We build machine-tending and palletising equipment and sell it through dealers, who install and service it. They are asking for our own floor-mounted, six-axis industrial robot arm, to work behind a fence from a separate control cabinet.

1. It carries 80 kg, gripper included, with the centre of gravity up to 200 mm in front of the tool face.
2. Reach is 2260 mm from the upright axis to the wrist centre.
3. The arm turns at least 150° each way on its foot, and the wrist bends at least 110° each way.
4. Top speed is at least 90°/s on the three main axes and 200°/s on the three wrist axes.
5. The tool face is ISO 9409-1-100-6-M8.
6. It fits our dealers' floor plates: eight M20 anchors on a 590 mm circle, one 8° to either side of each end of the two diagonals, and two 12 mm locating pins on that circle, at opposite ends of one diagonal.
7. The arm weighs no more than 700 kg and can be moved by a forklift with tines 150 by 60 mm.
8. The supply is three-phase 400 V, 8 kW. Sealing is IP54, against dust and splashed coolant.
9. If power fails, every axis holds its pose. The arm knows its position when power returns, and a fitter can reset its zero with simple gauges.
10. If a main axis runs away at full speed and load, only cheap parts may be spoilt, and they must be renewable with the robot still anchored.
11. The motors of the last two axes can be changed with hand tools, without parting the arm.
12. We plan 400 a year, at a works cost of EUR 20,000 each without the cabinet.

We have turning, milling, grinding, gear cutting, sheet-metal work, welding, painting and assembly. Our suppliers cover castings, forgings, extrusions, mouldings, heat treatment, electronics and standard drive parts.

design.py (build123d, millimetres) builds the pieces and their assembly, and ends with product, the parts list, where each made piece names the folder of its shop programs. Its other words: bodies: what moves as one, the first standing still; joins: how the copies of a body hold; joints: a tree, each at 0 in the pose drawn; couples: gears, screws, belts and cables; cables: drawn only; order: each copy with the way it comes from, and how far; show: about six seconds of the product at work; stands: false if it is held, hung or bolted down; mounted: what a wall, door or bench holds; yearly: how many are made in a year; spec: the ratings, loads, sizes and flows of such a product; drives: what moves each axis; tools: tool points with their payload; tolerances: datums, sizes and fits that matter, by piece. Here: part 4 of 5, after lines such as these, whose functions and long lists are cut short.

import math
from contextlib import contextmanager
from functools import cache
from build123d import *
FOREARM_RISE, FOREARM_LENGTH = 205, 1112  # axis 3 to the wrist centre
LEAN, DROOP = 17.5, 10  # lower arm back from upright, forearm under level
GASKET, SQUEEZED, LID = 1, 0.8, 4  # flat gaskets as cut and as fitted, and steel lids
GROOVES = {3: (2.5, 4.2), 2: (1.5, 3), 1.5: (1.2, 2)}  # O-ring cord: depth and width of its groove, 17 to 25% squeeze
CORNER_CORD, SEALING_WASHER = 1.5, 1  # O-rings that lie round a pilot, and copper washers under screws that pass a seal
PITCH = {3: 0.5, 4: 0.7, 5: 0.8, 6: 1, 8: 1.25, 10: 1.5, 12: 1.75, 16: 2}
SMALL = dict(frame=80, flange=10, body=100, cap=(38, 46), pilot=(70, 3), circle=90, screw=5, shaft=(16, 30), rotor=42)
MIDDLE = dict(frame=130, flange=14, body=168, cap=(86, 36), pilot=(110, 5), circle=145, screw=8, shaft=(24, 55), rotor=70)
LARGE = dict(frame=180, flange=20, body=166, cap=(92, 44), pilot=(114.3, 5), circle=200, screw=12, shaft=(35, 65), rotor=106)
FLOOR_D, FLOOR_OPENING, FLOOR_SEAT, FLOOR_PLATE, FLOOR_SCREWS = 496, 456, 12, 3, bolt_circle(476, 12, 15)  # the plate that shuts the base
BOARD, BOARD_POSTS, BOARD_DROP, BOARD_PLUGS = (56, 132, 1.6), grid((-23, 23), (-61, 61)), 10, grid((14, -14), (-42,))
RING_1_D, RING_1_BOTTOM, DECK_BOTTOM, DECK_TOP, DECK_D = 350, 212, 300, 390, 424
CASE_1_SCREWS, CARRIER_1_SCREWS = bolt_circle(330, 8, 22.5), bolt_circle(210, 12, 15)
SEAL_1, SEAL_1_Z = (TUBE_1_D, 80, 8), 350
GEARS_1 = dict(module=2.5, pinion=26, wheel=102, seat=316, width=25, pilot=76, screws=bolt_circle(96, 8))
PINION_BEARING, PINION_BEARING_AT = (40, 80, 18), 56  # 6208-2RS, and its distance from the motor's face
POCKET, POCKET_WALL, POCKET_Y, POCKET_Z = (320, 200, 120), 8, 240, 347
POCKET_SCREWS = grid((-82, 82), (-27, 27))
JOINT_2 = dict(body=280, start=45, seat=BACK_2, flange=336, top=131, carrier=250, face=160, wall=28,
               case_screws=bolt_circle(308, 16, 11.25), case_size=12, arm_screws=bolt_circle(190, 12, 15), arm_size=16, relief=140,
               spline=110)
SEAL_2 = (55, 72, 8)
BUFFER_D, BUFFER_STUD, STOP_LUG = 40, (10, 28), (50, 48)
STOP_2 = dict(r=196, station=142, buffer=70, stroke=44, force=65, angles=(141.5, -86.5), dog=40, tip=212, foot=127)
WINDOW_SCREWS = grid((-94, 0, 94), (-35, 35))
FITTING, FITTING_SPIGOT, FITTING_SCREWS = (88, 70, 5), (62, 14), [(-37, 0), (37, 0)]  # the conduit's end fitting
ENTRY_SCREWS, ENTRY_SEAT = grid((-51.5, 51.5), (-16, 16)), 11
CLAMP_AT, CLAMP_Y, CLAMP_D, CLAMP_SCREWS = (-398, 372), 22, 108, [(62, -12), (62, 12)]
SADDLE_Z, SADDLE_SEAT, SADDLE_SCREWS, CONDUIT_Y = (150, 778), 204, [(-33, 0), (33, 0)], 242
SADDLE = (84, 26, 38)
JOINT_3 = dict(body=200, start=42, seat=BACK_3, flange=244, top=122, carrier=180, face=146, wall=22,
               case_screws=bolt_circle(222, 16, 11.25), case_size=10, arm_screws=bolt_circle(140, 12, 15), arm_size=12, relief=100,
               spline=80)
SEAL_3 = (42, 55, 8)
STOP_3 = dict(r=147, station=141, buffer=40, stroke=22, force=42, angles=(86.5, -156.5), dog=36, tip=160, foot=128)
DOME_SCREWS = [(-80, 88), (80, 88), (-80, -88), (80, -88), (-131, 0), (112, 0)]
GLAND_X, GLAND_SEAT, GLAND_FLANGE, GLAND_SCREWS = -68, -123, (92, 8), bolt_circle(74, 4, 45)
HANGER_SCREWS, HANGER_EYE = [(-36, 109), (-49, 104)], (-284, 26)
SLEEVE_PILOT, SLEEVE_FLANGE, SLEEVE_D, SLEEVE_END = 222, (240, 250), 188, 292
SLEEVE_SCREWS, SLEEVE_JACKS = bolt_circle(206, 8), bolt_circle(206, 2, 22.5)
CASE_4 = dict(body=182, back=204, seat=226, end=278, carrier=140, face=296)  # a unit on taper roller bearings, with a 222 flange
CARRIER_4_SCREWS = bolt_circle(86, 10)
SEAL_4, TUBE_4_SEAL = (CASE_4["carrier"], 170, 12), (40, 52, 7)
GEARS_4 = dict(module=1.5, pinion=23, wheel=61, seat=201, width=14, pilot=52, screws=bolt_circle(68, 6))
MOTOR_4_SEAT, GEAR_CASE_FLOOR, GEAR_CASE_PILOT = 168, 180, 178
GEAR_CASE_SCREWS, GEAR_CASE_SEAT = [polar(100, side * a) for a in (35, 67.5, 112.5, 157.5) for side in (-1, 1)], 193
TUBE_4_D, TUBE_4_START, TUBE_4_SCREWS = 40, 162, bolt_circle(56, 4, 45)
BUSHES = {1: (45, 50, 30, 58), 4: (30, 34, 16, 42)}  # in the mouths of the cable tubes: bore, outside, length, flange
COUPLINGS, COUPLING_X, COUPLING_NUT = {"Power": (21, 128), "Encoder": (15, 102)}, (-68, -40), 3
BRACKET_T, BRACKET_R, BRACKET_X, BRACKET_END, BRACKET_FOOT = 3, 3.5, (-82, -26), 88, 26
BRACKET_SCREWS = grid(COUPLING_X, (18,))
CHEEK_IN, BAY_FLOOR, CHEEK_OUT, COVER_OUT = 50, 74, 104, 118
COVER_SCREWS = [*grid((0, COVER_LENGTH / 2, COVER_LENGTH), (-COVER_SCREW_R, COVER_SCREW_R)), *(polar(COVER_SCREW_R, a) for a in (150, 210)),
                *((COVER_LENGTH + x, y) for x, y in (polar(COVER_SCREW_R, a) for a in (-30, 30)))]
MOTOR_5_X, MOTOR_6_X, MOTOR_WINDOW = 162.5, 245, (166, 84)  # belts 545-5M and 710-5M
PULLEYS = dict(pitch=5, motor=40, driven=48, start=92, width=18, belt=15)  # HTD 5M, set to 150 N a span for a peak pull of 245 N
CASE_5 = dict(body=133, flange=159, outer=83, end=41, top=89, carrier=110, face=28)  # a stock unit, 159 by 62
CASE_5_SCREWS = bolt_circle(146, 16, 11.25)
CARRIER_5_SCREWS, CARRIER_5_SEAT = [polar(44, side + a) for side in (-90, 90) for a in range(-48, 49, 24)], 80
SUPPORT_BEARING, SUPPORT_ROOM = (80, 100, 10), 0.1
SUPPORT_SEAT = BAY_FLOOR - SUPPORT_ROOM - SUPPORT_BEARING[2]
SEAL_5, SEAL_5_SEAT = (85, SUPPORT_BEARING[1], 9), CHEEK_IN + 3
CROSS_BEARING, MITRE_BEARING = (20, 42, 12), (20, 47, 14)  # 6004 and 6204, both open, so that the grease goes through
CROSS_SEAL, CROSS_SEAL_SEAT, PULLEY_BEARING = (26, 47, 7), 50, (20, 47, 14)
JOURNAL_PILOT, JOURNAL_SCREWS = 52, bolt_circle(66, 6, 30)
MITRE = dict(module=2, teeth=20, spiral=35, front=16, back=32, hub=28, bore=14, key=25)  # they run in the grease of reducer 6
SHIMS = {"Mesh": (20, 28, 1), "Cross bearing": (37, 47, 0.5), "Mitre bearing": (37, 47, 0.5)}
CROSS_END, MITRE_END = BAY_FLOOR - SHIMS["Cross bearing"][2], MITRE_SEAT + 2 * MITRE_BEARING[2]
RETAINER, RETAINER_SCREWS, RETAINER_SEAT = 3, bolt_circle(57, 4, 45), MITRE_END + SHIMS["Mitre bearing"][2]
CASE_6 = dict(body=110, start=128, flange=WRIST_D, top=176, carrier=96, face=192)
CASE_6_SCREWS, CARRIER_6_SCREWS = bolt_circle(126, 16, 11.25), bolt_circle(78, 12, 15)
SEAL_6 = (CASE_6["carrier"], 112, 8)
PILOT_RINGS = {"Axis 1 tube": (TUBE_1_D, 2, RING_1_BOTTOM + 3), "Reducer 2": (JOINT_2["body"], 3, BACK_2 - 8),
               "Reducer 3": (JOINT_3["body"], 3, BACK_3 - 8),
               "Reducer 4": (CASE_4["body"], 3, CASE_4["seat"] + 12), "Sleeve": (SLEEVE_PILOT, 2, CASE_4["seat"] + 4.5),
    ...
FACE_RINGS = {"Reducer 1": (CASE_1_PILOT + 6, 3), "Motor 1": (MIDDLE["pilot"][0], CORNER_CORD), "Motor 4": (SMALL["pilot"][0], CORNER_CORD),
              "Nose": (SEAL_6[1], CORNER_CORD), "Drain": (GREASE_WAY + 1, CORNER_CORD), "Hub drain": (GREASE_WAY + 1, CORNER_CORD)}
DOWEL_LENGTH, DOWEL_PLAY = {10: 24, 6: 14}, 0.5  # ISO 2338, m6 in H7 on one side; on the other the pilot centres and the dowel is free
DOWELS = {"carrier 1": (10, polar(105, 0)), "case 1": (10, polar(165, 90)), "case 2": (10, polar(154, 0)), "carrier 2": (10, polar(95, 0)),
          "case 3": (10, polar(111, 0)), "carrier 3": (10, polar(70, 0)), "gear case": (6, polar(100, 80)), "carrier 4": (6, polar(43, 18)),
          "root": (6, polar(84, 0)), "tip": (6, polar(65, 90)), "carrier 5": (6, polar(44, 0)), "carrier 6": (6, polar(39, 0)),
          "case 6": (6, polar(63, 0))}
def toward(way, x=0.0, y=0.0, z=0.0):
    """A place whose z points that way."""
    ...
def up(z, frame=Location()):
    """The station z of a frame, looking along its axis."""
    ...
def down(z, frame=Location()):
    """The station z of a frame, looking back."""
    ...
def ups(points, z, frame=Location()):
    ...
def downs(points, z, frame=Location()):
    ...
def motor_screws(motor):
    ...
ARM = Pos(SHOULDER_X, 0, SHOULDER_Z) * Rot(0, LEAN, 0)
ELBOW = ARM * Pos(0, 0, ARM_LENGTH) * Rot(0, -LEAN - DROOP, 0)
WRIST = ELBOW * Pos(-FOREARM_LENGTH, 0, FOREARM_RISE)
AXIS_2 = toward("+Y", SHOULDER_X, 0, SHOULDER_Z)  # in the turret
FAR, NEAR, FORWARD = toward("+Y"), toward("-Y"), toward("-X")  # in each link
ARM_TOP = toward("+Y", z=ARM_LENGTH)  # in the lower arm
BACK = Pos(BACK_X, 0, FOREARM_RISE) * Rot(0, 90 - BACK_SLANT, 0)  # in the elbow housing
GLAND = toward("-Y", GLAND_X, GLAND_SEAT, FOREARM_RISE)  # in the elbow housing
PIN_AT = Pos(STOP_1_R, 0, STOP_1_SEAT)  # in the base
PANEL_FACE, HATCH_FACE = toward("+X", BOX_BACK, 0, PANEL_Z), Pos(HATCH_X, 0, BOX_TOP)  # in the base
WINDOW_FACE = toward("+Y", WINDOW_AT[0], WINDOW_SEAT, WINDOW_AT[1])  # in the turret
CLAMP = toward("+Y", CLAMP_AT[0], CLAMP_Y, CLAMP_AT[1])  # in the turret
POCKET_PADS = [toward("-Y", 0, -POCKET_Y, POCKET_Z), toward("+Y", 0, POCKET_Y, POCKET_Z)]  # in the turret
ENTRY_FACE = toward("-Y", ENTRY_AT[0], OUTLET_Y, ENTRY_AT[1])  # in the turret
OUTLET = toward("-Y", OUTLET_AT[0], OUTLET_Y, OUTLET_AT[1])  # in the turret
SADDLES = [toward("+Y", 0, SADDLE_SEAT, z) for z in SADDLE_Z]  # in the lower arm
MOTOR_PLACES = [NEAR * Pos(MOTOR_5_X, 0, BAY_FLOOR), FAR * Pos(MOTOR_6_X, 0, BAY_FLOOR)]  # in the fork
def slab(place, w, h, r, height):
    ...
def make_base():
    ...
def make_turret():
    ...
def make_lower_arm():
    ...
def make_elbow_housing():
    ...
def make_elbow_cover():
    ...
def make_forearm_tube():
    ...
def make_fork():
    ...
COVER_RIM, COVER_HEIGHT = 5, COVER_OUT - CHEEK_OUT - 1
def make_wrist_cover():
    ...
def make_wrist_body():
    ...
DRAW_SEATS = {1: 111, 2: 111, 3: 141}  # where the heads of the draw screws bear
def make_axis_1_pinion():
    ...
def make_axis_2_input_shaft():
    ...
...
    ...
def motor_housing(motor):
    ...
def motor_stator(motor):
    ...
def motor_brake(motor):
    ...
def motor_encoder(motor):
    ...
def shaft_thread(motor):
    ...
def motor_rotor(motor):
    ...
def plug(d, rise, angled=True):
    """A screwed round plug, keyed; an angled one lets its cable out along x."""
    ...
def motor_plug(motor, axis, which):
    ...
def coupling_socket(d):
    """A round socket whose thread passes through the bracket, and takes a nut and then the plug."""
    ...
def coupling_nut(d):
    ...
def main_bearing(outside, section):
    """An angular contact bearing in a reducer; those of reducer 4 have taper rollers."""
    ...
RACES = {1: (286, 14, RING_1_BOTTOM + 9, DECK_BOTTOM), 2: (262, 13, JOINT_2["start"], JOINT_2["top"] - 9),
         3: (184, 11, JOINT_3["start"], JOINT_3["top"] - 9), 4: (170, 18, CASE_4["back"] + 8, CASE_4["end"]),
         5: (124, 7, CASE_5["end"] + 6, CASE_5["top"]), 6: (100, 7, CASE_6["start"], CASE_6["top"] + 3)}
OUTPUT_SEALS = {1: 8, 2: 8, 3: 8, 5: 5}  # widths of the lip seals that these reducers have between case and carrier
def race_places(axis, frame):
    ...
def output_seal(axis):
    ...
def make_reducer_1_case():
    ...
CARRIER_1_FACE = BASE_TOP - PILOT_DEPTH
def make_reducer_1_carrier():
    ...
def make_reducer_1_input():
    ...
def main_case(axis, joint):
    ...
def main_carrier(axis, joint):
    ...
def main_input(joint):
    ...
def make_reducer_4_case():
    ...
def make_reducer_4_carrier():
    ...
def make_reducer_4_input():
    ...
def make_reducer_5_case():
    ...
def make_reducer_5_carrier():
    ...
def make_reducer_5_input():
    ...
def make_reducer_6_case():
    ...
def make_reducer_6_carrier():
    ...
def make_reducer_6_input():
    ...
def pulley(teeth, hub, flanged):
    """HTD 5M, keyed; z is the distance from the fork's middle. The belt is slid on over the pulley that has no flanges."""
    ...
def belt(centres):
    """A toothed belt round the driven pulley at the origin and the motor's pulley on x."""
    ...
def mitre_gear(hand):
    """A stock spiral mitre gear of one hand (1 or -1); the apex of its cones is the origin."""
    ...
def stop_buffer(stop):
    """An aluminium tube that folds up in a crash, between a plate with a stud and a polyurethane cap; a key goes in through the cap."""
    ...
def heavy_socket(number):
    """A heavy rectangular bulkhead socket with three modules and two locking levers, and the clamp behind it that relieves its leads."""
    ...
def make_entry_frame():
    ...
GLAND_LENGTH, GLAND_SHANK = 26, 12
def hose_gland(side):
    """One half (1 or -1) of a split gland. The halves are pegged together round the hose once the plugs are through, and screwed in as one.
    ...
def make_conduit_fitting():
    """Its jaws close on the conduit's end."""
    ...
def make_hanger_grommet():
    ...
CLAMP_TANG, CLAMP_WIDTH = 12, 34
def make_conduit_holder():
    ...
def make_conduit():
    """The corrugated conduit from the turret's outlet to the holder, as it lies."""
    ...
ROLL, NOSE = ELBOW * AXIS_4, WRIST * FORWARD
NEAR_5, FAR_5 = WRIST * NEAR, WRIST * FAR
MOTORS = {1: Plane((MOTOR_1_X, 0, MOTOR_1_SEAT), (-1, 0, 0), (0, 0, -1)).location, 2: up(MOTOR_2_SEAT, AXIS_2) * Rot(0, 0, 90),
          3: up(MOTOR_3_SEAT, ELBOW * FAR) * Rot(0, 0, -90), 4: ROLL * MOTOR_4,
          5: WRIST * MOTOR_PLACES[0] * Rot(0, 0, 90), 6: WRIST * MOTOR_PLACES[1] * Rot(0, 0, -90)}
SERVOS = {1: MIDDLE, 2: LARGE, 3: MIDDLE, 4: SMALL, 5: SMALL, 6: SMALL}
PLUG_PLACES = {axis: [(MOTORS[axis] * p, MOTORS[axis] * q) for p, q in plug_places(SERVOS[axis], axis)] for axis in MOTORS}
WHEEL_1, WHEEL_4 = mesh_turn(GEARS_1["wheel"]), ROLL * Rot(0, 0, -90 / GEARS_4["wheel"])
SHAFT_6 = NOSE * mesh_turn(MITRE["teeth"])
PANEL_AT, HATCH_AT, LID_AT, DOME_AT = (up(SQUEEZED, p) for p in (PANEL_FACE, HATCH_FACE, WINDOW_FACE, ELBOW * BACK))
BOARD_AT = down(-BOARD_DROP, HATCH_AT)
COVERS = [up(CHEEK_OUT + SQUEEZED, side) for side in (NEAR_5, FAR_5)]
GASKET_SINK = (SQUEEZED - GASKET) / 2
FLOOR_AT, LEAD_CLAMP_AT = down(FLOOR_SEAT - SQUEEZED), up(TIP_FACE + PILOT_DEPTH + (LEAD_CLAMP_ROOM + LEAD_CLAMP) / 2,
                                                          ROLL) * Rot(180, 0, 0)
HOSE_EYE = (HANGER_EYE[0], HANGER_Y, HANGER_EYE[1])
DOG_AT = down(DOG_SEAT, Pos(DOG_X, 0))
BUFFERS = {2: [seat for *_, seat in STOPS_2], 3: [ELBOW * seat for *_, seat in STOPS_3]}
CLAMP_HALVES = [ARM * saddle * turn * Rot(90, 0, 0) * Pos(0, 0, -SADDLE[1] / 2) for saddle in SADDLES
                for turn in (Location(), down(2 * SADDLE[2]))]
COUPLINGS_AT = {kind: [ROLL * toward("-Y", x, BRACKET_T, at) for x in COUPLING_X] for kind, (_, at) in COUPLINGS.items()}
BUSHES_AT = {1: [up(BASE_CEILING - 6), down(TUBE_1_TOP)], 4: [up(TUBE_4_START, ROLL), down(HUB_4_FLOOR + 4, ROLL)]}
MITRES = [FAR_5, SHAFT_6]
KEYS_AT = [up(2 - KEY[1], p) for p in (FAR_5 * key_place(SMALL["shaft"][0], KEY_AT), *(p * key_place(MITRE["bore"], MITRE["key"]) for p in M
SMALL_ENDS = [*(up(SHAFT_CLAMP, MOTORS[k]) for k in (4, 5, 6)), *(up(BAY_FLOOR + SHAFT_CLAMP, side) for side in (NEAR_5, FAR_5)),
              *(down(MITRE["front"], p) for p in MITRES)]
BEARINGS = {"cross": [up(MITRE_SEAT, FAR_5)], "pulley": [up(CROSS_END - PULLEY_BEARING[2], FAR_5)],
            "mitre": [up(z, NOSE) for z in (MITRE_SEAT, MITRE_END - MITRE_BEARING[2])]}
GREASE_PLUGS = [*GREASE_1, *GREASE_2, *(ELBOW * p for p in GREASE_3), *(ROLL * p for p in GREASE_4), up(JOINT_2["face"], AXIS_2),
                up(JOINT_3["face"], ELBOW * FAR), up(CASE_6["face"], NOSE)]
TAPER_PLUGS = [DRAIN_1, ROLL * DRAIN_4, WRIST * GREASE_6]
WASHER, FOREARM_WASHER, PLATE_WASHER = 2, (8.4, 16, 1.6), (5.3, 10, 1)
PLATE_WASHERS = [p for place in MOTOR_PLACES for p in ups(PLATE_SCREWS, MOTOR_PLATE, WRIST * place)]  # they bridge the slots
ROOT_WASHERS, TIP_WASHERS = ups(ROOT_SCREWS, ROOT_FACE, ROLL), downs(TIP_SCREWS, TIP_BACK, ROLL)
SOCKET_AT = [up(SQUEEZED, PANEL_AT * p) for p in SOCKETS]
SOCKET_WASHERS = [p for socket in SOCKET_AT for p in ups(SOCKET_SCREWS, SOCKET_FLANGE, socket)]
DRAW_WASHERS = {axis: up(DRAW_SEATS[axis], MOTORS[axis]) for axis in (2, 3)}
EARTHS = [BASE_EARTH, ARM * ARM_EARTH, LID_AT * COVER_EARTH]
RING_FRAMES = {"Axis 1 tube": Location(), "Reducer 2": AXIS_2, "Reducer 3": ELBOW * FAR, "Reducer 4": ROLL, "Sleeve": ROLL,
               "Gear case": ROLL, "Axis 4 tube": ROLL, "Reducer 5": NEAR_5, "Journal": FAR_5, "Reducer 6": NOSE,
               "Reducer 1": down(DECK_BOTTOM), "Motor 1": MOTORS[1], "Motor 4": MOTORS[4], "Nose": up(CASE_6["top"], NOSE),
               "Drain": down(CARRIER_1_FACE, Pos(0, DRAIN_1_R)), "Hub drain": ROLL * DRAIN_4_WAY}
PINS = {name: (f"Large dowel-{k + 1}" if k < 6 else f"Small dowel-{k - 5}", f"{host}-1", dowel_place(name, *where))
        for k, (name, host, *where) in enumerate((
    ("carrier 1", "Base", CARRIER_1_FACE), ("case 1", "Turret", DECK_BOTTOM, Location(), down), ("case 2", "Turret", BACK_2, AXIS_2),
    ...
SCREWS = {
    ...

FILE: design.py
    "Draw screw 1 with thread lock": (8, 70, [up(DRAW_SEATS[1], MOTORS[1])]),
    "Pocket screw with thread lock": (12, 30, [p for pad in POCKET_PADS for p in ups(POCKET_SCREWS, POCKET_WALL, pad)]),
    "Turret cover screw": (5, 12, ups(WINDOW_SCREWS, LID, LID_AT)),
    "Fitting screw with thread lock": (5, 12, ups(FITTING_SCREWS, FITTING[2], OUTLET)),
    "Entry frame screw": (5, 20, ups(ENTRY_SCREWS, ENTRY_SEAT, ENTRY_FACE)),
    "Holder screw with thread lock": (8, 25, ups(CLAMP_SCREWS, CLAMP_TANG, CLAMP)),
    "Motor 2 screw": (12, 40, downs(motor_screws(LARGE), -LARGE["flange"], MOTORS[2])),
    "Draw screw 2 with thread lock": (8, 60, [up(SEALING_WASHER, DRAW_WASHERS[2])]),
    "Reducer 2 screw": (12, 35, ups(JOINT_2["case_screws"], JOINT_2["top"] - 13, AXIS_2)),
    "Shoulder screw": (16, 50, ups(JOINT_2["arm_screws"], JOINT_2["face"] + JOINT_2["wall"], ARM * FAR)),
    "Clamp screw": (6, 85, [p for saddle in SADDLES for p in ups(SADDLE_SCREWS, 2 * SADDLE[2], ARM * saddle)]),
    "Elbow screw": (12, 40, ups(JOINT_3["arm_screws"], JOINT_3["face"] + JOINT_3["wall"], ARM * ARM_TOP)),
    "Reducer 3 screw": (10, 30, ups(JOINT_3["case_screws"], JOINT_3["top"] - 11, ELBOW * FAR)),
    "Motor 3 screw": (8, 30, downs(motor_screws(MIDDLE), -MIDDLE["flange"], MOTORS[3])),
    "Draw screw 3 with thread lock": (8, 100, [up(SEALING_WASHER, DRAW_WASHERS[3])]),
    "Elbow cover screw": (5, 20, ups(DOME_SCREWS, 10, DOME_AT)),
    "Gland screw": (5, 16, ups(GLAND_SCREWS, GLAND_FLANGE[1], ELBOW * GLAND)),
    "Sleeve screw": (10, 65, ups(SLEEVE_SCREWS, SLEEVE_FLANGE[1], ROLL)),
    "Hanger screw with thread lock": (5, 12, ups(HANGER_SCREWS, SLEEVE_FLANGE[1] + HANGER_T, ROLL)),
    "Gear case screw": (10, 45, ups(GEAR_CASE_SCREWS, GEAR_CASE_SEAT, ROLL)),
    "Bracket screw with thread lock": (5, 10, downs(BRACKET_SCREWS, MOTOR_4_SEAT - BRACKET_T, ROLL)),
    "Motor 4 screw": (5, 16, downs(motor_screws(SMALL), -SMALL["flange"], MOTORS[4])),
    "Centre gear 4 screw with thread lock": (5, 20, downs(GEARS_4["screws"], GEARS_4["seat"] - GEARS_4["width"], WHEEL_4)),
    "Hub screw": (8, 25, ups(CARRIER_4_SCREWS, HUB_4_FLOOR, ROLL)),
    "Hub tube screw": (4, 12, ups(TUBE_4_SCREWS, HUB_4_FLOOR + 4, ROLL)),
    "Root screw": (8, 30, [up(FOREARM_WASHER[2], p) for p in ROOT_WASHERS]),
    "Fork screw": (8, 30, [up(FOREARM_WASHER[2], p) for p in TIP_WASHERS]),
    "Wrist motor screw": (5, 16, [p for k in (5, 6) for p in downs(motor_screws(SMALL), -SMALL["flange"], MOTORS[k])]),
    "Motor plate screw with thread lock": (5, 16, [up(PLATE_WASHER[2], p) for p in PLATE_WASHERS]),
    "Shaft end screw with thread lock": (5, 12, [up(WASHER, p) for p in SMALL_ENDS]),
    "Reducer 5 screw with thread sealant": (6, 25, ups(CASE_5_SCREWS, CASE_5["outer"], NEAR_5)),
    "Wrist body screw": (10, 70, ups(CARRIER_5_SCREWS, CARRIER_5_SEAT, NEAR_5)),
    "Journal screw": (6, 40, ups(JOURNAL_SCREWS, BAY_FLOOR + RETAINER, FAR_5)),
    "Retainer screw with thread lock": (4, 10, ups(RETAINER_SCREWS, RETAINER_SEAT + RETAINER, NOSE)),
    "Nose screw with thread lock": (6, 40, ups(CASE_6_SCREWS, NOSE_SEAT, NOSE)),
    "Flange screw with thread lock": (6, 30, ups(CARRIER_6_SCREWS, FLANGE_SEAT, NOSE)),
    "Wrist cover screw": (5, 12, [p for cover in COVERS for p in ups(COVER_SCREWS, COVER_RIM - 1, cover)]),
}


def screws(name):
    d, length, places = SCREWS[name]
    return placed(cap_screw(d, length), places)


def placed(piece, places):
    return [place * piece for place in places]


def dowels(d):
    half = DOWEL_LENGTH[d] / 2
    return placed(round_part([(d, 0, 2 * half)], edge=0.1 * d),
                  [up(-half, place) for name, (_, _, place) in PINS.items() if DOWELS[name][0] == d])


def servos(part, motor):
    return placed(part(motor), [MOTORS[k] for k in MOTORS if SERVOS[k] is motor])


def fitted_ring(name):
    at = PILOT_RINGS[name][2] if name in PILOT_RINGS else GROOVES[FACE_RINGS[name][1]][0] / 2
    return up(at, RING_FRAMES[name]) * o_ring(name)


def couplings(kind, part, at=0):
    return placed(part(COUPLINGS[kind][0]), [up(at, p) for p in COUPLINGS_AT[kind]])


def straight_plug(d):
    return plug(d, 1.4 * d, False)


def races(axis, frame):
    return placed(main_bearing(*RACES[axis][:2]), race_places(axis, frame))


if __name__ == "__main__":
    assembly = Compound(children=[
        make_base(),  # Base-1
        make_axis_1_cable_tube(),  # Axis 1 cable tube-1
        fitted_ring("Axis 1 tube"),  # Axis 1 tube O-ring-1
        *placed(make_earth_lug(), EARTHS),  # Earth lug
        up(GASKET_SINK, down(FLOOR_SEAT)) * make_floor_gasket(),  # Floor gasket-1
        FLOOR_AT * make_floor_plate(),  # Floor plate-1
        up(GASKET_SINK, PANEL_FACE) * make_connector_gasket(),  # Connector gasket-1
        PANEL_AT * make_connector_plate(),  # Connector plate-1
        *placed(make_socket_gasket(), [up(GASKET_SINK, PANEL_AT * p) for p in SOCKETS]),  # Socket gasket
        SOCKET_AT[0] * heavy_socket(0),  # Power socket-1
        SOCKET_AT[1] * heavy_socket(1),  # Arm power socket-1
        SOCKET_AT[2] * heavy_socket(2),  # Signal socket-1
        *placed(ring(4.2, 8, SEALING_WASHER), SOCKET_WASHERS),  # Socket screw washer
        up(GASKET_SINK, HATCH_FACE) * make_lid_gasket(),  # Lid gasket-1
        HATCH_AT * make_battery_lid(),  # Battery lid-1
        *placed(make_standoff(), downs(BOARD_POSTS, LID, HATCH_AT)),  # Standoff
        BOARD_AT * make_board(),  # Battery board-1
        *placed(tube_bush(1), BUSHES_AT[1]),  # Axis 1 tube bush
        PIN_AT * make_stop_pin(),  # Stop pin-1
        *placed(stop_buffer(STOP_2), BUFFERS[2]),  # Axis 2 stop buffer
        *placed(stop_buffer(STOP_3), BUFFERS[3]),  # Axis 3 stop buffer
        # axis 1
        make_reducer_1_case(),  # Reducer 1 case-1
        fitted_ring("Reducer 1"),  # Reducer 1 O-ring-1
        fitted_ring("Motor 1"),  # Motor 1 O-ring-1
        fitted_ring("Drain"),  # Drain O-ring-1
        *races(1, Location()),  # Reducer 1 main bearing
        up(RING_1_BOTTOM + 0.5) * output_seal(1),  # Reducer 1 output seal-1
        make_reducer_1_carrier(),  # Reducer 1 carrier-1
        WHEEL_1 * make_reducer_1_input(),  # Reducer 1 input-1
        up(GEARS_1["seat"], WHEEL_1) * make_axis_1_centre_gear(),  # Axis 1 centre gear-1
        MOTORS[1] * make_axis_1_pinion(),  # Axis 1 pinion-1
        up(PINION_BEARING_AT, MOTORS[1]) * bearing_rings(*PINION_BEARING)[0],  # Pinion bearing inner ring-1
        up(PINION_BEARING_AT, MOTORS[1]) * bearing_rings(*PINION_BEARING)[1],  # Pinion bearing outer ring-1
        make_turret(),  # Turret-1
        down(SEAL_1_Z + SEAL_1[2]) * lip_seal(*SEAL_1),  # Axis 1 lip seal-1
        DOG_AT * make_stop_dog(),  # Stop dog-1
        *placed(make_forklift_pocket(), POCKET_PADS),  # Forklift pocket
        up(GASKET_SINK, WINDOW_FACE) * make_turret_gasket(),  # Turret gasket-1
        LID_AT * make_turret_cover(),  # Turret cover-1
        up(-LID, EARTHS[2]) * round_part([(5, 0, 15)], edge=0.3),  # Earth stud-1
        up(LUG[1], EARTHS[2]) * make_lock_nut(),  # Earth nut-1
        ENTRY_FACE * make_entry_frame(),  # Cable entry frame-1
        OUTLET * make_conduit_fitting(),  # Conduit fitting-1
        CLAMP * make_conduit_holder(),  # Conduit holder-1
        make_conduit(),  # Corrugated conduit-1
        *placed(make_grease_plug(), GREASE_PLUGS),  # Grease plug
        *placed(make_taper_plug(), TAPER_PLUGS),  # Taper plug
        *placed(ring(8.2, 14, SEALING_WASHER), DRAW_WASHERS.values()),  # Draw screw washer
        # axis 2
        AXIS_2 * main_case(2, JOINT_2),  # Reducer 2 case-1
        *races(2, AXIS_2),  # Reducer 2 main bearing
        down(JOINT_2["top"] - 0.5, AXIS_2) * output_seal(2),  # Reducer 2 output seal-1
        ARM * FAR * main_carrier(2, JOINT_2),  # Reducer 2 carrier-1
        AXIS_2 * Rot(0, 0, 90) * main_input(JOINT_2),  # Reducer 2 input-1
        fitted_ring("Reducer 2"),  # Reducer 2 O-ring-1
        MOTORS[2] * make_axis_2_input_shaft(),  # Axis 2 input shaft-1
        up(LARGE["pilot"][1] + 3, MOTORS[2]) * lip_seal(*SEAL_2),  # Axis 2 lip seal-1
        ARM * make_lower_arm(),  # Lower arm-1
        *placed(make_conduit_clamp(), CLAMP_HALVES),  # Conduit clamp
        # axis 3
        ELBOW * FAR * main_case(3, JOINT_3),  # Reducer 3 case-1
        *races(3, ELBOW * FAR),  # Reducer 3 main bearing
        down(JOINT_3["top"] - 0.5, ELBOW * FAR) * output_seal(3),  # Reducer 3 output seal-1
        ARM * ARM_TOP * main_carrier(3, JOINT_3),  # Reducer 3 carrier-1
        ELBOW * FAR * Rot(0, 0, -90) * main_input(JOINT_3),  # Reducer 3 input-1
        fitted_ring("Reducer 3"),  # Reducer 3 O-ring-1
        MOTORS[3] * make_axis_3_input_shaft(),  # Axis 3 input shaft-1
        up(MIDDLE["pilot"][1] + 3, MOTORS[3]) * lip_seal(*SEAL_3),  # Axis 3 lip seal-1
        ELBOW * make_elbow_housing(),  # Elbow housing-1
        up(GASKET_SINK, ELBOW * BACK) * make_elbow_gasket(),  # Elbow gasket-1
        DOME_AT * make_elbow_cover(),  # Elbow cover-1
        ELBOW * GLAND * make_gland_flange(),  # Gland flange-1
        up(GLAND_HUB, ELBOW * GLAND) * hose_gland(1),  # Hose gland-1
        up(GLAND_HUB, ELBOW * GLAND) * hose_gland(-1),  # Hose gland second half-1
        ELBOW * make_hanger(),  # Hanger-1
        ELBOW * toward("+Y", *HOSE_EYE) * make_hanger_grommet(),  # Hanger grommet-1
        # axis 4
        ROLL * make_sleeve(),  # Axis 4 sleeve-1
        ROLL * make_reducer_4_case(),  # Reducer 4 case-1
        *races(4, ROLL),  # Reducer 4 main bearing
        ROLL * make_reducer_4_carrier(),  # Reducer 4 carrier-1
        WHEEL_4 * make_reducer_4_input(),  # Reducer 4 input-1
        fitted_ring("Reducer 4"),  # Reducer 4 O-ring-1
        fitted_ring("Sleeve"),  # Sleeve O-ring-1
        fitted_ring("Gear case"),  # Gear case O-ring-1
        fitted_ring("Motor 4"),  # Motor 4 O-ring-1
        fitted_ring("Axis 4 tube"),  # Axis 4 tube O-ring-1
        up(GEARS_4["seat"] - GEARS_4["width"], WHEEL_4) * make_axis_4_centre_gear(),  # Axis 4 centre gear-1
        MOTORS[4] * make_axis_4_pinion(),  # Axis 4 pinion-1
        ROLL * make_gear_case(),  # Axis 4 gear case-1
        up(GEAR_CASE_FLOOR - TUBE_4_SEAL[2], ROLL) * lip_seal(*TUBE_4_SEAL),  # Axis 4 tube seal-1
        down(SLEEVE_END - 1, ROLL) * lip_seal(*SEAL_4),  # Axis 4 lip seal-1
        fitted_ring("Hub drain"),  # Hub drain O-ring-1
        ROLL * make_forearm_hub(),  # Forearm hub-1
        ROLL * make_axis_4_cable_tube(),  # Axis 4 cable tube-1
        *placed(tube_bush(4), BUSHES_AT[4]),  # Axis 4 tube bush
        ROLL * make_coupling_bracket(),  # Coupling bracket-1
        *couplings("Power", coupling_socket),  # Power coupling socket
        *couplings("Power", coupling_nut, BRACKET_T),  # Power coupling nut
        *couplings("Power", straight_plug, BRACKET_T + COUPLING_NUT),  # Power coupling plug
        *couplings("Encoder", coupling_socket),  # Encoder coupling socket
        *couplings("Encoder", coupling_nut, BRACKET_T),  # Encoder coupling nut
        *couplings("Encoder", straight_plug, BRACKET_T + COUPLING_NUT),  # Encoder coupling plug
        ELBOW * Pos(0, 0, FOREARM_RISE) * make_forearm_tube(),  # Forearm tube-1
        *placed(ring(*FOREARM_WASHER), ROOT_WASHERS + TIP_WASHERS),  # Forearm washer
        LEAD_CLAMP_AT * make_wrist_cable_clamp(),  # Wrist cable clamp-1
        # axis 5
        WRIST * make_fork(),  # Fork-1
        *placed(make_wrist_gasket(), [up(GASKET_SINK - SQUEEZED, p) for p in COVERS]),  # Wrist gasket
        *placed(make_wrist_cover(), COVERS),  # Wrist cover
        *placed(make_motor_plate(), [WRIST * p for p in MOTOR_PLACES]),  # Motor plate
        *placed(ring(*PLATE_WASHER), PLATE_WASHERS),  # Motor plate washer
        *placed(pulley(PULLEYS["motor"], BAY_FLOOR + SHAFT_SHOULDER, True), [up(-BAY_FLOOR, MOTORS[k]) for k in (5, 6)]),  # Motor pulley
        *placed(pulley(PULLEYS["driven"], PULLEYS["start"] - 1, False), [NEAR_5, FAR_5]),  # Driven pulley
        NEAR_5 * belt(MOTOR_5_X),  # Axis 5 belt-1
        FAR_5 * belt(MOTOR_6_X),  # Axis 6 belt-1
        *placed(ring(5.5, 22, WASHER), SMALL_ENDS),  # Shaft end washer
        NEAR_5 * make_reducer_5_case(),  # Reducer 5 case-1
        *races(5, NEAR_5),  # Reducer 5 main bearing
        up(CASE_5["end"] + 0.5, NEAR_5) * output_seal(5),  # Reducer 5 output seal-1
        NEAR_5 * make_reducer_5_carrier(),  # Reducer 5 carrier-1
        NEAR_5 * make_reducer_5_input(),  # Reducer 5 input-1
        fitted_ring("Reducer 5"),  # Reducer 5 O-ring-1
        WRIST * make_wrist_body(),  # Wrist body-1
        FAR_5 * make_journal(),  # Journal-1
        fitted_ring("Journal"),  # Journal O-ring-1
        up(BAY_FLOOR, FAR_5) * make_journal_retainer(),  # Journal retainer-1
        down(SEAL_5_SEAT + SEAL_5[2], FAR_5) * lip_seal(*SEAL_5),  # Axis 5 lip seal-1
        up(SUPPORT_SEAT, FAR_5) * bearing_rings(*SUPPORT_BEARING)[0],  # Support bearing inner ring-1
        up(SUPPORT_SEAT, FAR_5) * bearing_rings(*SUPPORT_BEARING)[1],  # Support bearing outer ring-1
        # axis 6
        FAR_5 * make_cross_shaft(),  # Cross shaft-1
        *placed(bearing_rings(*CROSS_BEARING)[0], BEARINGS["cross"]),  # Cross bearing inner ring
        *placed(bearing_rings(*CROSS_BEARING)[1], BEARINGS["cross"]),  # Cross bearing outer ring
        down(CROSS_SEAL_SEAT + CROSS_SEAL[2], FAR_5) * lip_seal(*CROSS_SEAL),  # Cross shaft lip seal-1
        *placed(bearing_rings(*PULLEY_BEARING)[0], BEARINGS["pulley"]),  # Pulley bearing inner ring
        *placed(bearing_rings(*PULLEY_BEARING)[1], BEARINGS["pulley"]),  # Pulley bearing outer ring
        up(CROSS_END, FAR_5) * ring(*SHIMS["Cross bearing"]),  # Cross bearing shim-1
        up(CROSS_END, FAR_5) * make_pulley_spacer(),  # Pulley spacer-1
        *placed(slab(up(0), KEY[0], KEY[2], KEY[0] / 2, KEY[1]), KEYS_AT),  # Key
        MITRES[0] * mitre_gear(-1),  # Left mitre gear-1
        MITRES[1] * mitre_gear(1),  # Right mitre gear-1
        *placed(ring(*SHIMS["Mesh"]), [up(MITRE["back"], p) for p in MITRES]),  # Mesh shim
        SHAFT_6 * make_axis_6_input_shaft(),  # Axis 6 input shaft-1

        *placed(bearing_rings(*MITRE_BEARING)[0], BEARINGS["mitre"]),  # Mitre bearing inner ring
        *placed(bearing_rings(*MITRE_BEARING)[1], BEARINGS["mitre"]),  # Mitre bearing outer ring
        up(MITRE_END, NOSE) * ring(*SHIMS["Mitre bearing"]),  # Mitre bearing shim-1
        up(RETAINER_SEAT, NOSE) * make_mitre_retainer(),  # Mitre retainer-1
        NOSE * make_reducer_6_case(),  # Reducer 6 case-1
        *races(6, NOSE),  # Reducer 6 main bearing
        NOSE * make_reducer_6_carrier(),  # Reducer 6 carrier-1
        SHAFT_6 * make_reducer_6_input(),  # Reducer 6 input-1
        fitted_ring("Reducer 6"),  # Reducer 6 O-ring-1
        fitted_ring("Nose"),  # Nose O-ring-1
        down(CASE_6["top"] + 3 + SEAL_6[2], NOSE) * lip_seal(*SEAL_6),  # Axis 6 lip seal-1
        NOSE * make_nose_ring(),  # Nose ring-1
        NOSE * make_tool_flange(),  # Tool flange-1
        # servos and their plugs
        *servos(motor_housing, LARGE),  # Large servo housing
        *servos(motor_stator, LARGE),  # Large servo stator
        *servos(motor_rotor, LARGE),  # Large servo rotor
        *servos(motor_brake, LARGE),  # Large servo brake
        *servos(motor_encoder, LARGE),  # Large servo encoder
        *servos(motor_housing, MIDDLE),  # Middle servo housing
        *servos(motor_stator, MIDDLE),  # Middle servo stator
        *servos(motor_rotor, MIDDLE),  # Middle servo rotor
        *servos(motor_brake, MIDDLE),  # Middle servo brake
        *servos(motor_encoder, MIDDLE),  # Middle servo encoder
        *servos(motor_housing, SMALL),  # Small servo housing
        *servos(motor_stator, SMALL),  # Small servo stator
        *servos(motor_rotor, SMALL),  # Small servo rotor
        *servos(motor_brake, SMALL),  # Small servo brake
        *servos(motor_encoder, SMALL),  # Small servo encoder
        PLUG_PLACES[1][0][0] * motor_plug(SERVOS[1], 1, 0),  # Motor 1 power plug-1
        PLUG_PLACES[1][1][0] * motor_plug(SERVOS[1], 1, 1),  # Motor 1 encoder plug-1
        PLUG_PLACES[2][0][0] * motor_plug(SERVOS[2], 2, 0),  # Motor 2 power plug-1
        PLUG_PLACES[2][1][0] * motor_plug(SERVOS[2], 2, 1),  # Motor 2 encoder plug-1
        PLUG_PLACES[3][0][0] * motor_plug(SERVOS[3], 3, 0),  # Motor 3 power plug-1
        PLUG_PLACES[3][1][0] * motor_plug(SERVOS[3], 3, 1),  # Motor 3 encoder plug-1
        *placed(motor_plug(SMALL, 4, 0), [PLUG_PLACES[k][0][0] for k in (4, 5, 6)]),  # Small servo power plug
        *placed(motor_plug(SMALL, 4, 1), [PLUG_PLACES[k][1][0] for k in (4, 5, 6)]),  # Small servo encoder plug
        # dowels and screws
        *dowels(10),  # Large dowel
        *dowels(6),  # Small dowel
        *screws("Base screw"),  # Base screw
        *screws("Base tube screw"),  # Base tube screw
        *screws("Stop pin screw"),  # Stop pin screw
        *screws("Floor screw with thread lock"),  # Floor screw with thread lock
        *screws("Earth screw"),  # Earth screw
        *screws("Connector plate screw"),  # Connector plate screw
        *screws("Socket screw"),  # Socket screw
        *screws("Battery lid screw"),  # Battery lid screw
        *screws("Board screw"),  # Board screw
        *screws("Ring screw"),  # Ring screw
        *screws("Centre gear 1 screw with thread lock"),  # Centre gear 1 screw with thread lock
        *screws("Dog screw"),  # Dog screw
        *screws("Motor 1 screw"),  # Motor 1 screw
        *screws("Draw screw 1 with thread lock"),  # Draw screw 1 with thread lock
        *screws("Pocket screw with thread lock"),  # Pocket screw with thread lock
        *screws("Turret cover screw"),  # Turret cover screw
        *screws("Fitting screw with thread lock"),  # Fitting screw with thread lock
        *screws("Entry frame screw"),  # Entry frame screw
        *screws("Holder screw with thread lock"),  # Holder screw with thread lock
        *screws("Motor 2 screw"),  # Motor 2 screw
        *screws("Draw screw 2 with thread lock"),  # Draw screw 2 with thread lock
        *screws("Reducer 2 screw"),  # Reducer 2 screw
        *screws("Shoulder screw"),  # Shoulder screw
        *screws("Clamp screw"),  # Clamp screw
        *screws("Elbow screw"),  # Elbow screw
        *screws("Reducer 3 screw"),  # Reducer 3 screw
        *screws("Motor 3 screw"),  # Motor 3 screw
        *screws("Draw screw 3 with thread lock"),  # Draw screw 3 with thread lock
        *screws("Elbow cover screw"),  # Elbow cover screw
        *screws("Gland screw"),  # Gland screw
        *screws("Sleeve screw"),  # Sleeve screw
        *screws("Hanger screw with thread lock"),  # Hanger screw with thread lock
        *screws("Gear case screw"),  # Gear case screw
        *screws("Bracket screw with thread lock"),  # Bracket screw with thread lock
        *screws("Motor 4 screw"),  # Motor 4 screw
        *screws("Centre gear 4 screw with thread lock"),  # Centre gear 4 screw with thread lock
        *screws("Hub screw"),  # Hub screw
        *screws("Hub tube screw"),  # Hub tube screw
        *screws("Root screw"),  # Root screw
        *screws("Fork screw"),  # Fork screw
        *screws("Wrist motor screw"),  # Wrist motor screw
        *screws("Motor plate screw with thread lock"),  # Motor plate screw with thread lock
        *screws("Shaft end screw with thread lock"),  # Shaft end screw with thread lock
        *screws("Reducer 5 screw with thread sealant"),  # Reducer 5 screw with thread sealant
        *screws("Wrist body screw"),  # Wrist body screw
        *screws("Journal screw"),  # Journal screw
        *screws("Retainer screw with thread lock"),  # Retainer screw with thread lock
        *screws("Nose screw with thread lock"),  # Nose screw with thread lock
        *screws("Flange screw with thread lock"),  # Flange screw with thread lock
        *screws("Wrist cover screw"),  # Wrist cover screw
    ])


# ================================================================ product
YELLOW, BLACK, STEEL = "#fbb317 paint", "#232326 paint", "steel"


def copies(name, count=None, first=1):
    return [f"{name}-{k}" for k in range(first, first + (count or len(SCREWS[name][2])))]


def one(*names):
    return [f"{name}-1" for name in names]


def sets(*names):
    return [copy for name in names for copy in copies(name)]


def point(frame, x=0.0, y=0.0, z=0.0):
    return [round(v, 3) for v in (frame * Pos(x, y, z)).position]


def direction(frame, x=0.0, y=0.0, z=1.0):
    return [round(v, 6) for v in ((frame * Pos(x, y, z)).position - frame.position).normalized()]


def made(name, material, finish):
    return {name: {"folder": name.lower().replace(" ", "_"), "material": material, "finish": finish}}


def bought(name, what, finish, grams, material="steel", **more):
    return {name: {"bought": what, "finish": finish, "material": material, "grams": grams, **more}}


def threads(places, d, depth, pitch=None, male=False):
    return [{"male": male, "d": d, "pitch": pitch or PITCH[d], "from": point(p), "to": point(p, z=-depth)} for p in places]


SIZES = {1: "Middle", 2: "Large", 3: "Middle", 4: "Small", 5: "Small", 6: "Small"}
SERVO_COPY = {1: 1, 2: 1, 3: 2, 4: 1, 5: 2, 6: 3}
SERVO_PARTS = ("housing", "stator", "rotor", "brake", "encoder")
# At the axes' top speeds the motors run at 3200, 3250, 3150, 5800, 5800 and 5700 rpm; the large and middle ones pass their rated speed
# only in the middle of a fast move, where the torque is low. All come with shaft seals, and their housings carry the earth cores
SERVO_DATA = {
    "Large": (LARGE, "AC servo motor 180 frame 5.5 kW 30 N m, 4000 rpm top speed, with 24 V brake 45 N m, absolute encoder and PTC thermal protector",
              (6500, 4900, 6200, 3200, 500)),
    "Middle": (MIDDLE, "AC servo motor 130 frame 3 kW 14.3 N m, 4000 rpm top speed, with 24 V brake 18 N m, absolute encoder and PTC thermal protector",
               (3300, 3200, 3000, 1600, 400)),
    "Small": (SMALL, "AC servo motor 80 frame 1 kW 3.2 N m, 6000 rpm top speed, with 24 V brake 4.5 N m, absolute encoder and PTC thermal protector",
              (950, 800, 800, 430, 120))}
# The reducers have the sizes and masses of stock units of their ratings. With the forearm level and the load 200 past the flange,
# reducer 4 bears a tilting moment of 1350 N m at rest, and 3200 at the peak torque of axis 3. That is 32 kN on each of its taper roller
# bearings, 134 x 170, whose lines of pressure lie 100 apart; each is rated about 100 kN. Reducer 5 bears under 300 N m at rest.
# Reducer 5 is greased for life, and its bearing on the belt's side has a seal of its own
RATIOS = {1: 35, 2: 177, 3: 145, 4: 57, 5: 126, 6: 81}
REDUCERS = {1: ("hollow cycloidal reducer, rated 1960 N m, 35:1", (20000, 2000, 29000, 2400)),
            2: ("cycloidal reducer, rated 4900 N m, 177:1", (11800, 1400, 33000, 200)),
            3: ("cycloidal reducer, rated 1750 N m, 145:1", (5600, 700, 15000, 200)),
            4: ("hollow cycloidal reducer on taper roller bearings, rated 490 N m, tilting moment 3300 N m, 57:1", (4800, 1200, 8500, 900)),
            5: ("cycloidal reducer, rated 412 N m, tilting moment 1660 N m, 126:1", (1500, 170, 4000, 450)),
            6: ("cycloidal reducer, rated 245 N m, 81:1", (1450, 150, 2400, 70))}
REDUCER_THREADS = {
    (1, "carrier"): threads(downs(CARRIER_1_SCREWS, CARRIER_1_FACE), 16, 30),
    (1, "input"): threads(ups(GEARS_1["screws"], GEARS_1["seat"]), 6, 13),
    (2, "carrier"): threads(ups(JOINT_2["arm_screws"], JOINT_2["face"]), 16, 26) + threads([up(JOINT_2["face"])], 10, 10, 1),
    (3, "carrier"): threads(ups(JOINT_3["arm_screws"], JOINT_3["face"]), 12, 22) + threads([up(JOINT_3["face"])], 10, 10, 1),
    (4, "carrier"): threads(ups(CARRIER_4_SCREWS, CASE_4["face"]), 8, 17),
    (4, "input"): threads(downs(GEARS_4["screws"], GEARS_4["seat"]), 5, 9),
    (5, "input"): threads([up(SHAFT_END)], *END_THREAD),
    (6, "carrier"): threads(ups(CARRIER_6_SCREWS, CASE_6["face"]), 6, 14) + threads([up(CASE_6["face"])], 10, 10, 1)}
PAINTED = {"Ring screw", "Sleeve screw", "Root screw", "Fork screw", "Gland screw", "Hanger screw with thread lock", "Turret cover screw",
           "Elbow cover screw", "Dog screw", "Wrist cover screw"}


def servo(axis, *parts):
    return [f"{SIZES[axis]} servo {part}-{SERVO_COPY[axis]}" for part in parts or SERVO_PARTS]


def plugs(axis):
    if axis > 3:
        return [f"Small servo {kind} plug-{axis - 3}" for kind in ("power", "encoder")]
    return one(f"Motor {axis} power plug", f"Motor {axis} encoder plug")


def motor_fixed(axis):
    return servo(axis, "housing", "stator", "brake", "encoder") + plugs(axis)


def reducer_fixed(axis):
    seal = one(f"Reducer {axis} output seal") if axis in OUTPUT_SEALS else []
    return [f"Reducer {axis} case-1", *copies(f"Reducer {axis} main bearing", 2), *seal]


def reducer(axis):
    return reducer_fixed(axis) + one(f"Reducer {axis} carrier", f"Reducer {axis} input")


PLUG_RATINGS = {15: ("8 pins 30 V 2 A", 20), 21: ("7 pins 630 V 14 A", 45), 26: ("12 pins 60 V 3 A", 80), 34: ("6 pins 630 V 28 A", 140),
                46: ("8 pins 630 V 70 A", 330)}  # and grams


def socket_threads(motor, which):
    return [t for k in which for p, d in [motor_sockets(motor)[k]]
            for t in threads([up(socket_length(d), p)], socket_thread(d), socket_length(d), 1, True)]


def plug_piece(name, d):
    rating, grams = PLUG_RATINGS[d]
    return bought(name, f"keyed round servo plug M{socket_thread(d)}, {rating}", BLACK, grams, "zinc",
                  threads=threads([down(0)], socket_thread(d), socket_length(d) + 0.5, 1))


def coupling_pieces(kind):
    d = COUPLINGS[kind][0]
    (rating, grams), thread, length = PLUG_RATINGS[d], socket_thread(d), BRACKET_T + COUPLING_NUT + socket_length(d)
    return {**bought(f"{kind} coupling socket", f"keyed round bulkhead socket M{thread}, {rating}", BLACK, grams, "zinc",
                     threads=threads([up(length)], thread, length, 1, True)),
            **bought(f"{kind} coupling nut", f"thin lock nut M{thread}x1", STEEL, round(d * d / 120, 1), "brass",
                     threads=threads([down(0)], thread, COUPLING_NUT, 1)),
            **plug_piece(f"{kind} coupling plug", d)}


SOCKET_MODULES = {"Power socket": "4 pins 1000 V 70 A, 3 pins 690 V 40 A", "Arm power socket": "3 pins 690 V 40 A, 12 pins 500 V 16 A",
                  "Signal socket": "36 pins 250 V 10 A"}
GLAND_HALVES = ("Hose gland", "Hose gland second half")
PIECES = {}
for piece in (
        made("Base", "ductile iron", BLACK), made("Turret", "ductile iron", YELLOW), made("Lower arm", "ductile iron", YELLOW),
        *(made(name, "aluminium A356", YELLOW)  # the foundry supplies the links as T6
          for name in ("Elbow housing", "Elbow cover", "Forearm tube", "Fork", "Wrist cover", "Wrist body")),
        *(made(name, "case-hardening steel 16MnCr5", STEEL)
          for name in ("Axis 1 pinion", "Axis 2 input shaft", "Axis 3 input shaft", "Axis 4 pinion")),
        *(made(name, "alloy steel 42CrMo4", STEEL)
          for name in ("Axis 1 centre gear", "Axis 4 centre gear", "Cross shaft", "Axis 6 input shaft", "Journal")),
        *(made(name, "steel C45", STEEL) for name in ("Axis 1 cable tube", "Axis 4 cable tube", "Pulley spacer")),
        *(made(name, "aluminium 6061-T6", YELLOW) for name in ("Axis 4 sleeve", "Gland flange", "Conduit clamp")),
        made("Axis 4 gear case", "aluminium 6061-T6", "aluminium"), made("Forearm hub", "steel C45", YELLOW),
        made("Stop dog", "alloy steel 42CrMo4", YELLOW), made("Stop pin", "alloy steel 42CrMo4", "blackened steel"),
        made("Nose ring", "aluminium 6061-T6", BLACK), made("Tool flange", "alloy steel 42CrMo4", "blackened steel"),
        *(made(name, "mild steel S235", BLACK) for name in ("Forklift pocket", "Connector plate", "Battery lid", "Floor plate")),
        made("Turret cover", "mild steel S235", YELLOW), made("Hanger", "structural steel S355", YELLOW),
        *(made(name, "mild steel S235", "zinc steel") for name in ("Motor plate", "Journal retainer", "Mitre retainer", "Coupling bracket")),
        *(made(name, "rubber NBR", "black rubber")
          for name in ("Floor gasket", "Connector gasket", "Socket gasket", "Lid gasket", "Turret gasket", "Elbow gasket", "Wrist gasket",
                       "Wrist cable clamp")),
        made("Battery board", "FR4", "green"),
        *(bought(f"{size} servo {part}", what, finish, grams, material, **more) for size, (motor, what, masses) in SERVO_DATA.items()
          for part, grams, (finish, material, more) in zip(SERVO_PARTS, masses, (
            (BLACK, "aluminium", {"threads": socket_threads(motor, (0, 1) if motor is SMALL else (0,))}), ("copper", "copper", {}),
            (STEEL, "steel", {"threads": threads([up(motor["shaft"][1])], *shaft_thread(motor))}), ("blackened steel", "steel", {}),
            (BLACK, "aluminium", {"threads": socket_threads(motor, () if motor is SMALL else (1,))})))),
        *(plug_piece(f"{owner} {kind} plug", d) for owner, axis in (("Motor 1", 1), ("Motor 2", 2), ("Motor 3", 3), ("Small servo", 4))
          for kind, (_, d) in zip(("power", "encoder"), motor_sockets(SERVOS[axis]))),
        *map(coupling_pieces, COUPLINGS),
        *(bought(f"Reducer {axis} output seal", REDUCERS[axis][0], "black rubber", RACES[axis][0] // 3, "rubber FKM") for axis in OUTPUT_SEALS),
        *(bought(f"Reducer {axis} {part}", what, YELLOW if part == "case" and axis in (1, 2, 3, 6) else STEEL, grams,
                 threads=REDUCER_THREADS.get((axis, part), []))
          for axis, (what, masses) in REDUCERS.items() for part, grams in zip(("case", "main bearing", "carrier", "input"), masses)),
        *({f"{name} O-ring": {"bought": "ORING {:g}x{:g}".format(*ring_size(name))}} for name in RING_FRAMES),
        *(bought(name, f"copper sealing washer DIN 7603 A {size} x {SEALING_WASHER}", "copper", grams, "copper")
          for name, size, grams in (("Socket screw washer", "4 x 8", 0.3), ("Draw screw washer", "8 x 14", 0.9))),
        bought("Earth lug", "toothed ring lug M5 for the 4 mm2 earth wire", "tin", 2, "copper"),
        {"Earth stud": {"bought": "STUD M5x15"}}, {"Earth nut": {"bought": "ISO7040 M5"}},
        {"Forearm washer": {"bought": "ISO7089 M8", "finish": YELLOW}}, {"Motor plate washer": {"bought": "ISO7089 M5"}},
        *(bought(name, "shaft seal DIN 3760 A {} x {} x {}".format(*size), "black rubber", size[1] // 3, "rubber FKM") for name, size in (
            ("Axis 1 lip seal", SEAL_1), ("Axis 2 lip seal", SEAL_2), ("Axis 3 lip seal", SEAL_3), ("Axis 4 lip seal", SEAL_4),
            ("Axis 4 tube seal", TUBE_4_SEAL), ("Axis 5 lip seal", SEAL_5), ("Axis 6 lip seal", SEAL_6), ("Cross shaft lip seal", CROSS_SEAL))),
        *(bought(f"Pulley bearing {half} ring", "ball bearing 6204-2RS", STEEL, grams) for half, grams in (("inner", 35), ("outer", 70))),
        *(bought(f"Support bearing {half} ring", "ball bearing 61816-2RS", STEEL, grams) for half, grams in (("inner", 55), ("outer", 95))),
        *(bought(f"Pinion bearing {half} ring", "ball bearing 6208-2RS C3", STEEL, grams) for half, grams in (("inner", 120), ("outer", 250))),
        *({f"{name} bearing {half} ring": {"bought": f"BEARING {number}"}} for name, number in (("Cross", 6004), ("Mitre", 6204))
          for half in ("inner", "outer")),
        bought("Motor pulley", "timing pulley HTD 40-5M-15 with flanges, keyed bore 16", "aluminium", 150, "aluminium"),
        bought("Driven pulley", "timing pulley HTD 48-5M-15, keyed bore 16", "aluminium", 195, "aluminium"),
        bought("Axis 5 belt", "toothed belt HTD 545-5M-15", "black rubber", 33, "rubber"),
        bought("Axis 6 belt", "toothed belt HTD 710-5M-15", "black rubber", 43, "rubber"),
        *(bought(f"{hand} mitre gear", f"hardened and ground spiral mitre gear, module 2, 20 teeth, {hand.lower()} hand, keyed bore 14", STEEL, 80)
          for hand in ("Left", "Right")),
        *(bought(f"{name} shim", "shim ring DIN 988 {} x {} x {}".format(*size), STEEL, 2.5) for name, size in SHIMS.items()),
        bought("Key", "parallel key DIN 6885 A 5 x 5 x 10", STEEL, 2),
        bought("Shaft end washer", "shaft end washer 5.5 x 22 x 2", STEEL, 6),
        *(bought(f"Axis {axis} tube bush", "flanged plastic bush {} x {} x {}".format(*size), "white plastic", size[2] // 2, "POM")
          for axis, size in BUSHES.items()),
        *({f"{size} dowel": {"bought": f"ISO2338 {d}x{length}"}} for size, (d, length) in zip(("Large", "Small"), DOWEL_LENGTH.items())),
        bought("Standoff", f"blind self-clinching standoff M3 x {LID + BOARD_DROP}", "zinc steel", 1.2,
               threads=threads([up(LID + BOARD_DROP)], 3, STANDOFF_THREAD)),
        *(bought(f"Axis {axis} stop buffer", f"crash buffer {BUFFER_D} x {stop['buffer']}, aluminium crush tube with polyurethane cap and M10 stud, "
                 f"{stop['force']} kN over {stop['stroke']} mm", "black plastic", 45 + stop["buffer"], "aluminium",
                 threads=threads([up(0)], *BUFFER_STUD, male=True)) for axis, stop in ((2, STOP_2), (3, STOP_3))),
        bought("Taper plug", "taper plug DIN 906 M10x1", STEEL, 4, threads=threads([up(-0.5)], 10, 8, 1, True)),
        bought("Grease plug", "screw plug DIN 908 M10x1 with a captive sealing ring", YELLOW, 7, threads=threads([up(0)], 10, 8, 1, True)),
        *(bought(name, f"coded heavy rectangular socket with levers and strain relief, size 10B, three modules: {pins}, and earth",
                 "#3a3a3e paint", 300, "aluminium") for name, pins in SOCKET_MODULES.items()),
        bought("Cable entry frame", "split cable entry frame, size 16B, with slit grommets and seal", "black plastic", 110, "PA6"),
        bought("Conduit fitting", "flanged conduit fitting NW50 with clamping jaws and seal", "black plastic", 30, "PA6"),
        bought("Hanger grommet", "slit cable grommet for a 36 mm hole", "black rubber", 4, "rubber"),
        *(bought(name, "split conduit gland M40x1.5 with slit seal, for leads with their plugs on", YELLOW, 20, "PA6",
                 threads=threads([up(0)], GLAND_THREAD, GLAND_SHANK, GLAND_PITCH, True)) for name in GLAND_HALVES),
        bought("Conduit holder", "conduit holder NW50 on a lockable swivel foot", "black plastic", 330, "PA6"),
        bought("Corrugated conduit", "corrugated polyamide conduit NW50", "black plastic", 220, "PA6", flexible=True),
        *({f"{name}": {"bought": f"ISO4762 M{d}x{length}", "finish": YELLOW if name in PAINTED else "blackened steel"}}
          for name, (d, length, _) in SCREWS.items())):
    PIECES.update(piece)
PIECES["Gland flange"]["threads"] = threads([up(GLAND_HUB)], GLAND_THREAD, GLAND_HUB, GLAND_PITCH)


def shaft_end(k):
    return [f"Shaft end washer-{k}", f"Shaft end screw with thread lock-{k}"]


def coupling_copies(part):
    return [copy for kind in COUPLINGS for copy in copies(f"{kind} coupling {part}", 2)]


BODIES = {
    "base": one("Base"),
    "turret": [*one("Turret", "Axis 1 lip seal", "Stop dog", "Turret gasket", "Turret cover", "Cable entry frame", "Conduit holder",
                    "Conduit fitting", "Corrugated conduit", "Reducer 1 O-ring", "Motor 1 O-ring", "Reducer 2 O-ring", "Axis 2 lip seal",
                    "Pinion bearing outer ring", "Earth stud", "Earth nut"),
               *reducer_fixed(1), *reducer_fixed(2), *motor_fixed(1), *motor_fixed(2), *copies("Forklift pocket", 2), "Earth lug-3",
               *copies("Grease plug", 3), *copies("Axis 2 stop buffer", 2),
               *sets("Ring screw", "Dog screw", "Motor 1 screw", "Pocket screw with thread lock", "Turret cover screw", "Entry frame screw",
                     "Fitting screw with thread lock", "Holder screw with thread lock", "Motor 2 screw", "Reducer 2 screw")],
    "lower arm": [*one("Lower arm", "Reducer 2 carrier", "Reducer 3 carrier"), *copies("Conduit clamp", 4), "Earth lug-2", "Earth screw-2",
                  *copies("Grease plug", 2, 7), *sets("Shoulder screw", "Elbow screw", "Clamp screw")],
    "elbow": [*one("Elbow housing", "Elbow gasket", "Elbow cover", "Gland flange", *GLAND_HALVES, "Hanger", "Hanger grommet",
                   "Reducer 3 O-ring", "Axis 3 lip seal", "Axis 4 sleeve", "Sleeve O-ring", "Reducer 4 O-ring", "Axis 4 gear case",
                   "Gear case O-ring", "Motor 4 O-ring", "Axis 4 tube seal", "Axis 4 lip seal", "Coupling bracket"),
              *reducer_fixed(3), *reducer_fixed(4), *motor_fixed(3), *motor_fixed(4),
              *coupling_copies("socket"), *coupling_copies("nut"), *coupling_copies("plug"),
              *copies("Grease plug", 3, 4), *copies("Axis 3 stop buffer", 2),
              *sets("Reducer 3 screw", "Motor 3 screw", "Elbow cover screw", "Gland screw", "Sleeve screw", "Hanger screw with thread lock",
                    "Gear case screw", "Bracket screw with thread lock", "Motor 4 screw")],
    "forearm": [*one("Forearm tube", "Fork", "Wrist cable clamp", "Forearm hub", "Reducer 4 carrier", "Axis 4 cable tube",
                     "Axis 4 tube O-ring", "Hub drain O-ring", "Reducer 5 O-ring", "Axis 5 belt", "Axis 6 belt", "Axis 5 lip seal"), "Taper plug-2",
                "Support bearing outer ring-1", *copies("Axis 4 tube bush", 2), *copies("Forearm washer", len(ROOT_WASHERS + TIP_WASHERS)),
                *copies("Motor plate washer", len(PLATE_WASHERS)),
                *copies("Wrist gasket", 2), *copies("Wrist cover", 2), *copies("Motor plate", 2), *reducer_fixed(5), *motor_fixed(5),
                *motor_fixed(6),
                *sets("Hub screw", "Hub tube screw", "Root screw", "Fork screw", "Wrist motor screw", "Motor plate screw with thread lock",
                      "Reducer 5 screw with thread sealant", "Wrist cover screw")],
    "wrist": [*one("Wrist body", "Reducer 5 carrier", "Journal", "Journal retainer", "Mitre retainer", "Cross bearing shim",
                   "Mitre bearing shim", "Journal O-ring", "Reducer 6 O-ring", "Nose O-ring", "Axis 6 lip seal", "Nose ring",
                   "Cross bearing outer ring", "Cross shaft lip seal", "Pulley bearing outer ring", "Support bearing inner ring"),
              *reducer_fixed(6), "Taper plug-3", *copies("Mitre bearing outer ring", 2),
              *sets("Wrist body screw", "Journal screw", "Retainer screw with thread lock", "Nose screw with thread lock")],
    "flange": [*one("Tool flange", "Reducer 6 carrier"), "Grease plug-9", *sets("Flange screw with thread lock")],
    "centre gear 1": [*one("Axis 1 centre gear", "Reducer 1 input"), *sets("Centre gear 1 screw with thread lock")],
    "rotor 1": servo(1, "rotor") + one("Axis 1 pinion", "Pinion bearing inner ring", "Draw screw 1 with thread lock"),
    "rotor 2": servo(2, "rotor") + one("Axis 2 input shaft", "Draw screw 2 with thread lock", "Draw screw washer", "Reducer 2 input"),
    "rotor 3": servo(3, "rotor") + one("Axis 3 input shaft", "Draw screw 3 with thread lock", "Reducer 3 input") + ["Draw screw washer-2"],
    "centre gear 4": [*one("Axis 4 centre gear", "Reducer 4 input"), *sets("Centre gear 4 screw with thread lock")],
    "rotor 4": servo(4, "rotor") + one("Axis 4 pinion") + shaft_end(1),
    "input 5": one("Reducer 5 input", "Driven pulley") + shaft_end(4),
    "rotor 5": servo(5, "rotor") + ["Motor pulley-1"] + shaft_end(2),
    "input 6": [*one("Axis 6 input shaft", "Reducer 6 input", "Right mitre gear"), "Key-3", "Mesh shim-2",
                *copies("Mitre bearing inner ring", 2), *shaft_end(7)],
    "cross shaft": [*one("Cross shaft", "Left mitre gear", "Mesh shim", "Pulley spacer"), *copies("Key", 2), "Driven pulley-2",
                    *one("Cross bearing inner ring", "Pulley bearing inner ring"), *shaft_end(5), *shaft_end(6)],
    "rotor 6": servo(6, "rotor") + ["Motor pulley-2"] + shaft_end(3),
}
for dowel, host, _ in PINS.values():
    next(members for members in BODIES.values() if host in members).append(dowel)


def hinge(name, on, moves, frame, z, sense=1, **more):
    return {"name": name, "type": "hinge", "on": on, "moves": moves, "at": point(frame, z=z), "axis": direction(frame, z=sense), **more}


def spinner(name, on, frame, z=0):
    return hinge(name, on, name, frame, z)


CLOSED = LEAN + DROOP  # how far axis 3 stands below square
JOINTS = [
    hinge("axis 1", "base", "turret", Location(), 256, range=[-170, 170]),
    hinge("axis 2", "turret", "lower arm", AXIS_2, 90, -1, range=[-85 + LEAN, 140 + LEAN]),
    hinge("axis 3", "lower arm", "elbow", ELBOW * FAR, 82, -1, range=[-165 - CLOSED, 75 - CLOSED]),
    hinge("axis 4", "elbow", "forearm", ROLL, 252, range=[-200, 200]),
    hinge("axis 5", "forearm", "wrist", NEAR_5, 0, range=[-125, 125]),
    hinge("axis 6", "wrist", "flange", NOSE, 154, range=[-360, 360]),
    spinner("centre gear 1", "turret", Location(), 280), hinge("rotor 1", "turret", "rotor 1", MOTORS[1], 0, -1),
    spinner("rotor 2", "turret", MOTORS[2]), spinner("rotor 3", "elbow", MOTORS[3]),
    spinner("centre gear 4", "elbow", ROLL, 240), spinner("rotor 4", "elbow", MOTORS[4]),
    spinner("input 5", "forearm", NEAR_5, 60), spinner("rotor 5", "forearm", MOTORS[5]),
    spinner("input 6", "wrist", NOSE, 46), spinner("cross shaft", "wrist", FAR_5, 50), spinner("rotor 6", "forearm", MOTORS[6]),
]


def unit(axis, follows, sign):
    return {"follows": follows, "drive": f"axis {axis}", "ratio": sign * RATIOS[axis],
            "between": one(f"Reducer {axis} input", f"Reducer {axis} carrier"), "unit": True}


COUPLES = [
    unit(1, "centre gear 1", -1), unit(2, "rotor 2", -1), unit(3, "rotor 3", 1), unit(4, "centre gear 4", 1), unit(5, "input 5", 1),
    unit(6, "input 6", 1),
    {"follows": "rotor 1", "drive": "centre gear 1", "ratio": -GEARS_1["wheel"] / GEARS_1["pinion"],
     "between": one("Axis 1 pinion", "Axis 1 centre gear")},
    {"follows": "rotor 4", "drive": "centre gear 4", "ratio": -GEARS_4["wheel"] / GEARS_4["pinion"],
     "between": one("Axis 4 pinion", "Axis 4 centre gear")},
    {"follows": "rotor 5", "drive": "input 5", "between": ["Motor pulley-1", "Driven pulley-1"], "belt": "Axis 5 belt-1"},
    {"follows": "cross shaft", "drive": "input 6", "ratio": -1, "between": one("Left mitre gear", "Right mitre gear")},
    {"follows": "rotor 6", "drive": "cross shaft", "between": ["Motor pulley-2", "Driven pulley-2"], "belt": "Axis 6 belt-1"},
]
# rated: the motor's torque times the whole ratio at 85% efficiency, or the reducer's rating where that is less (axes 3 and 6);
# peak: what the reducer bears in starting, under three times the motor's rated torque
DRIVES = [{"joint": f"axis {axis}", "by": servo(axis, "stator", "rotor"), "rated": rated, "peak": peak, "speed": speed, "brake": True}
          for axis, rated, peak,
          speed in ((1, 1650, 4500, 140), (2, 4500, 9000, 110), (3, 1750, 4000, 130), (4, 390, 1000, 230), (5, 400, 1000, 230),
                    (6, 245, 550, 350))]
DRIVES[5]["with"] = "axis 5"
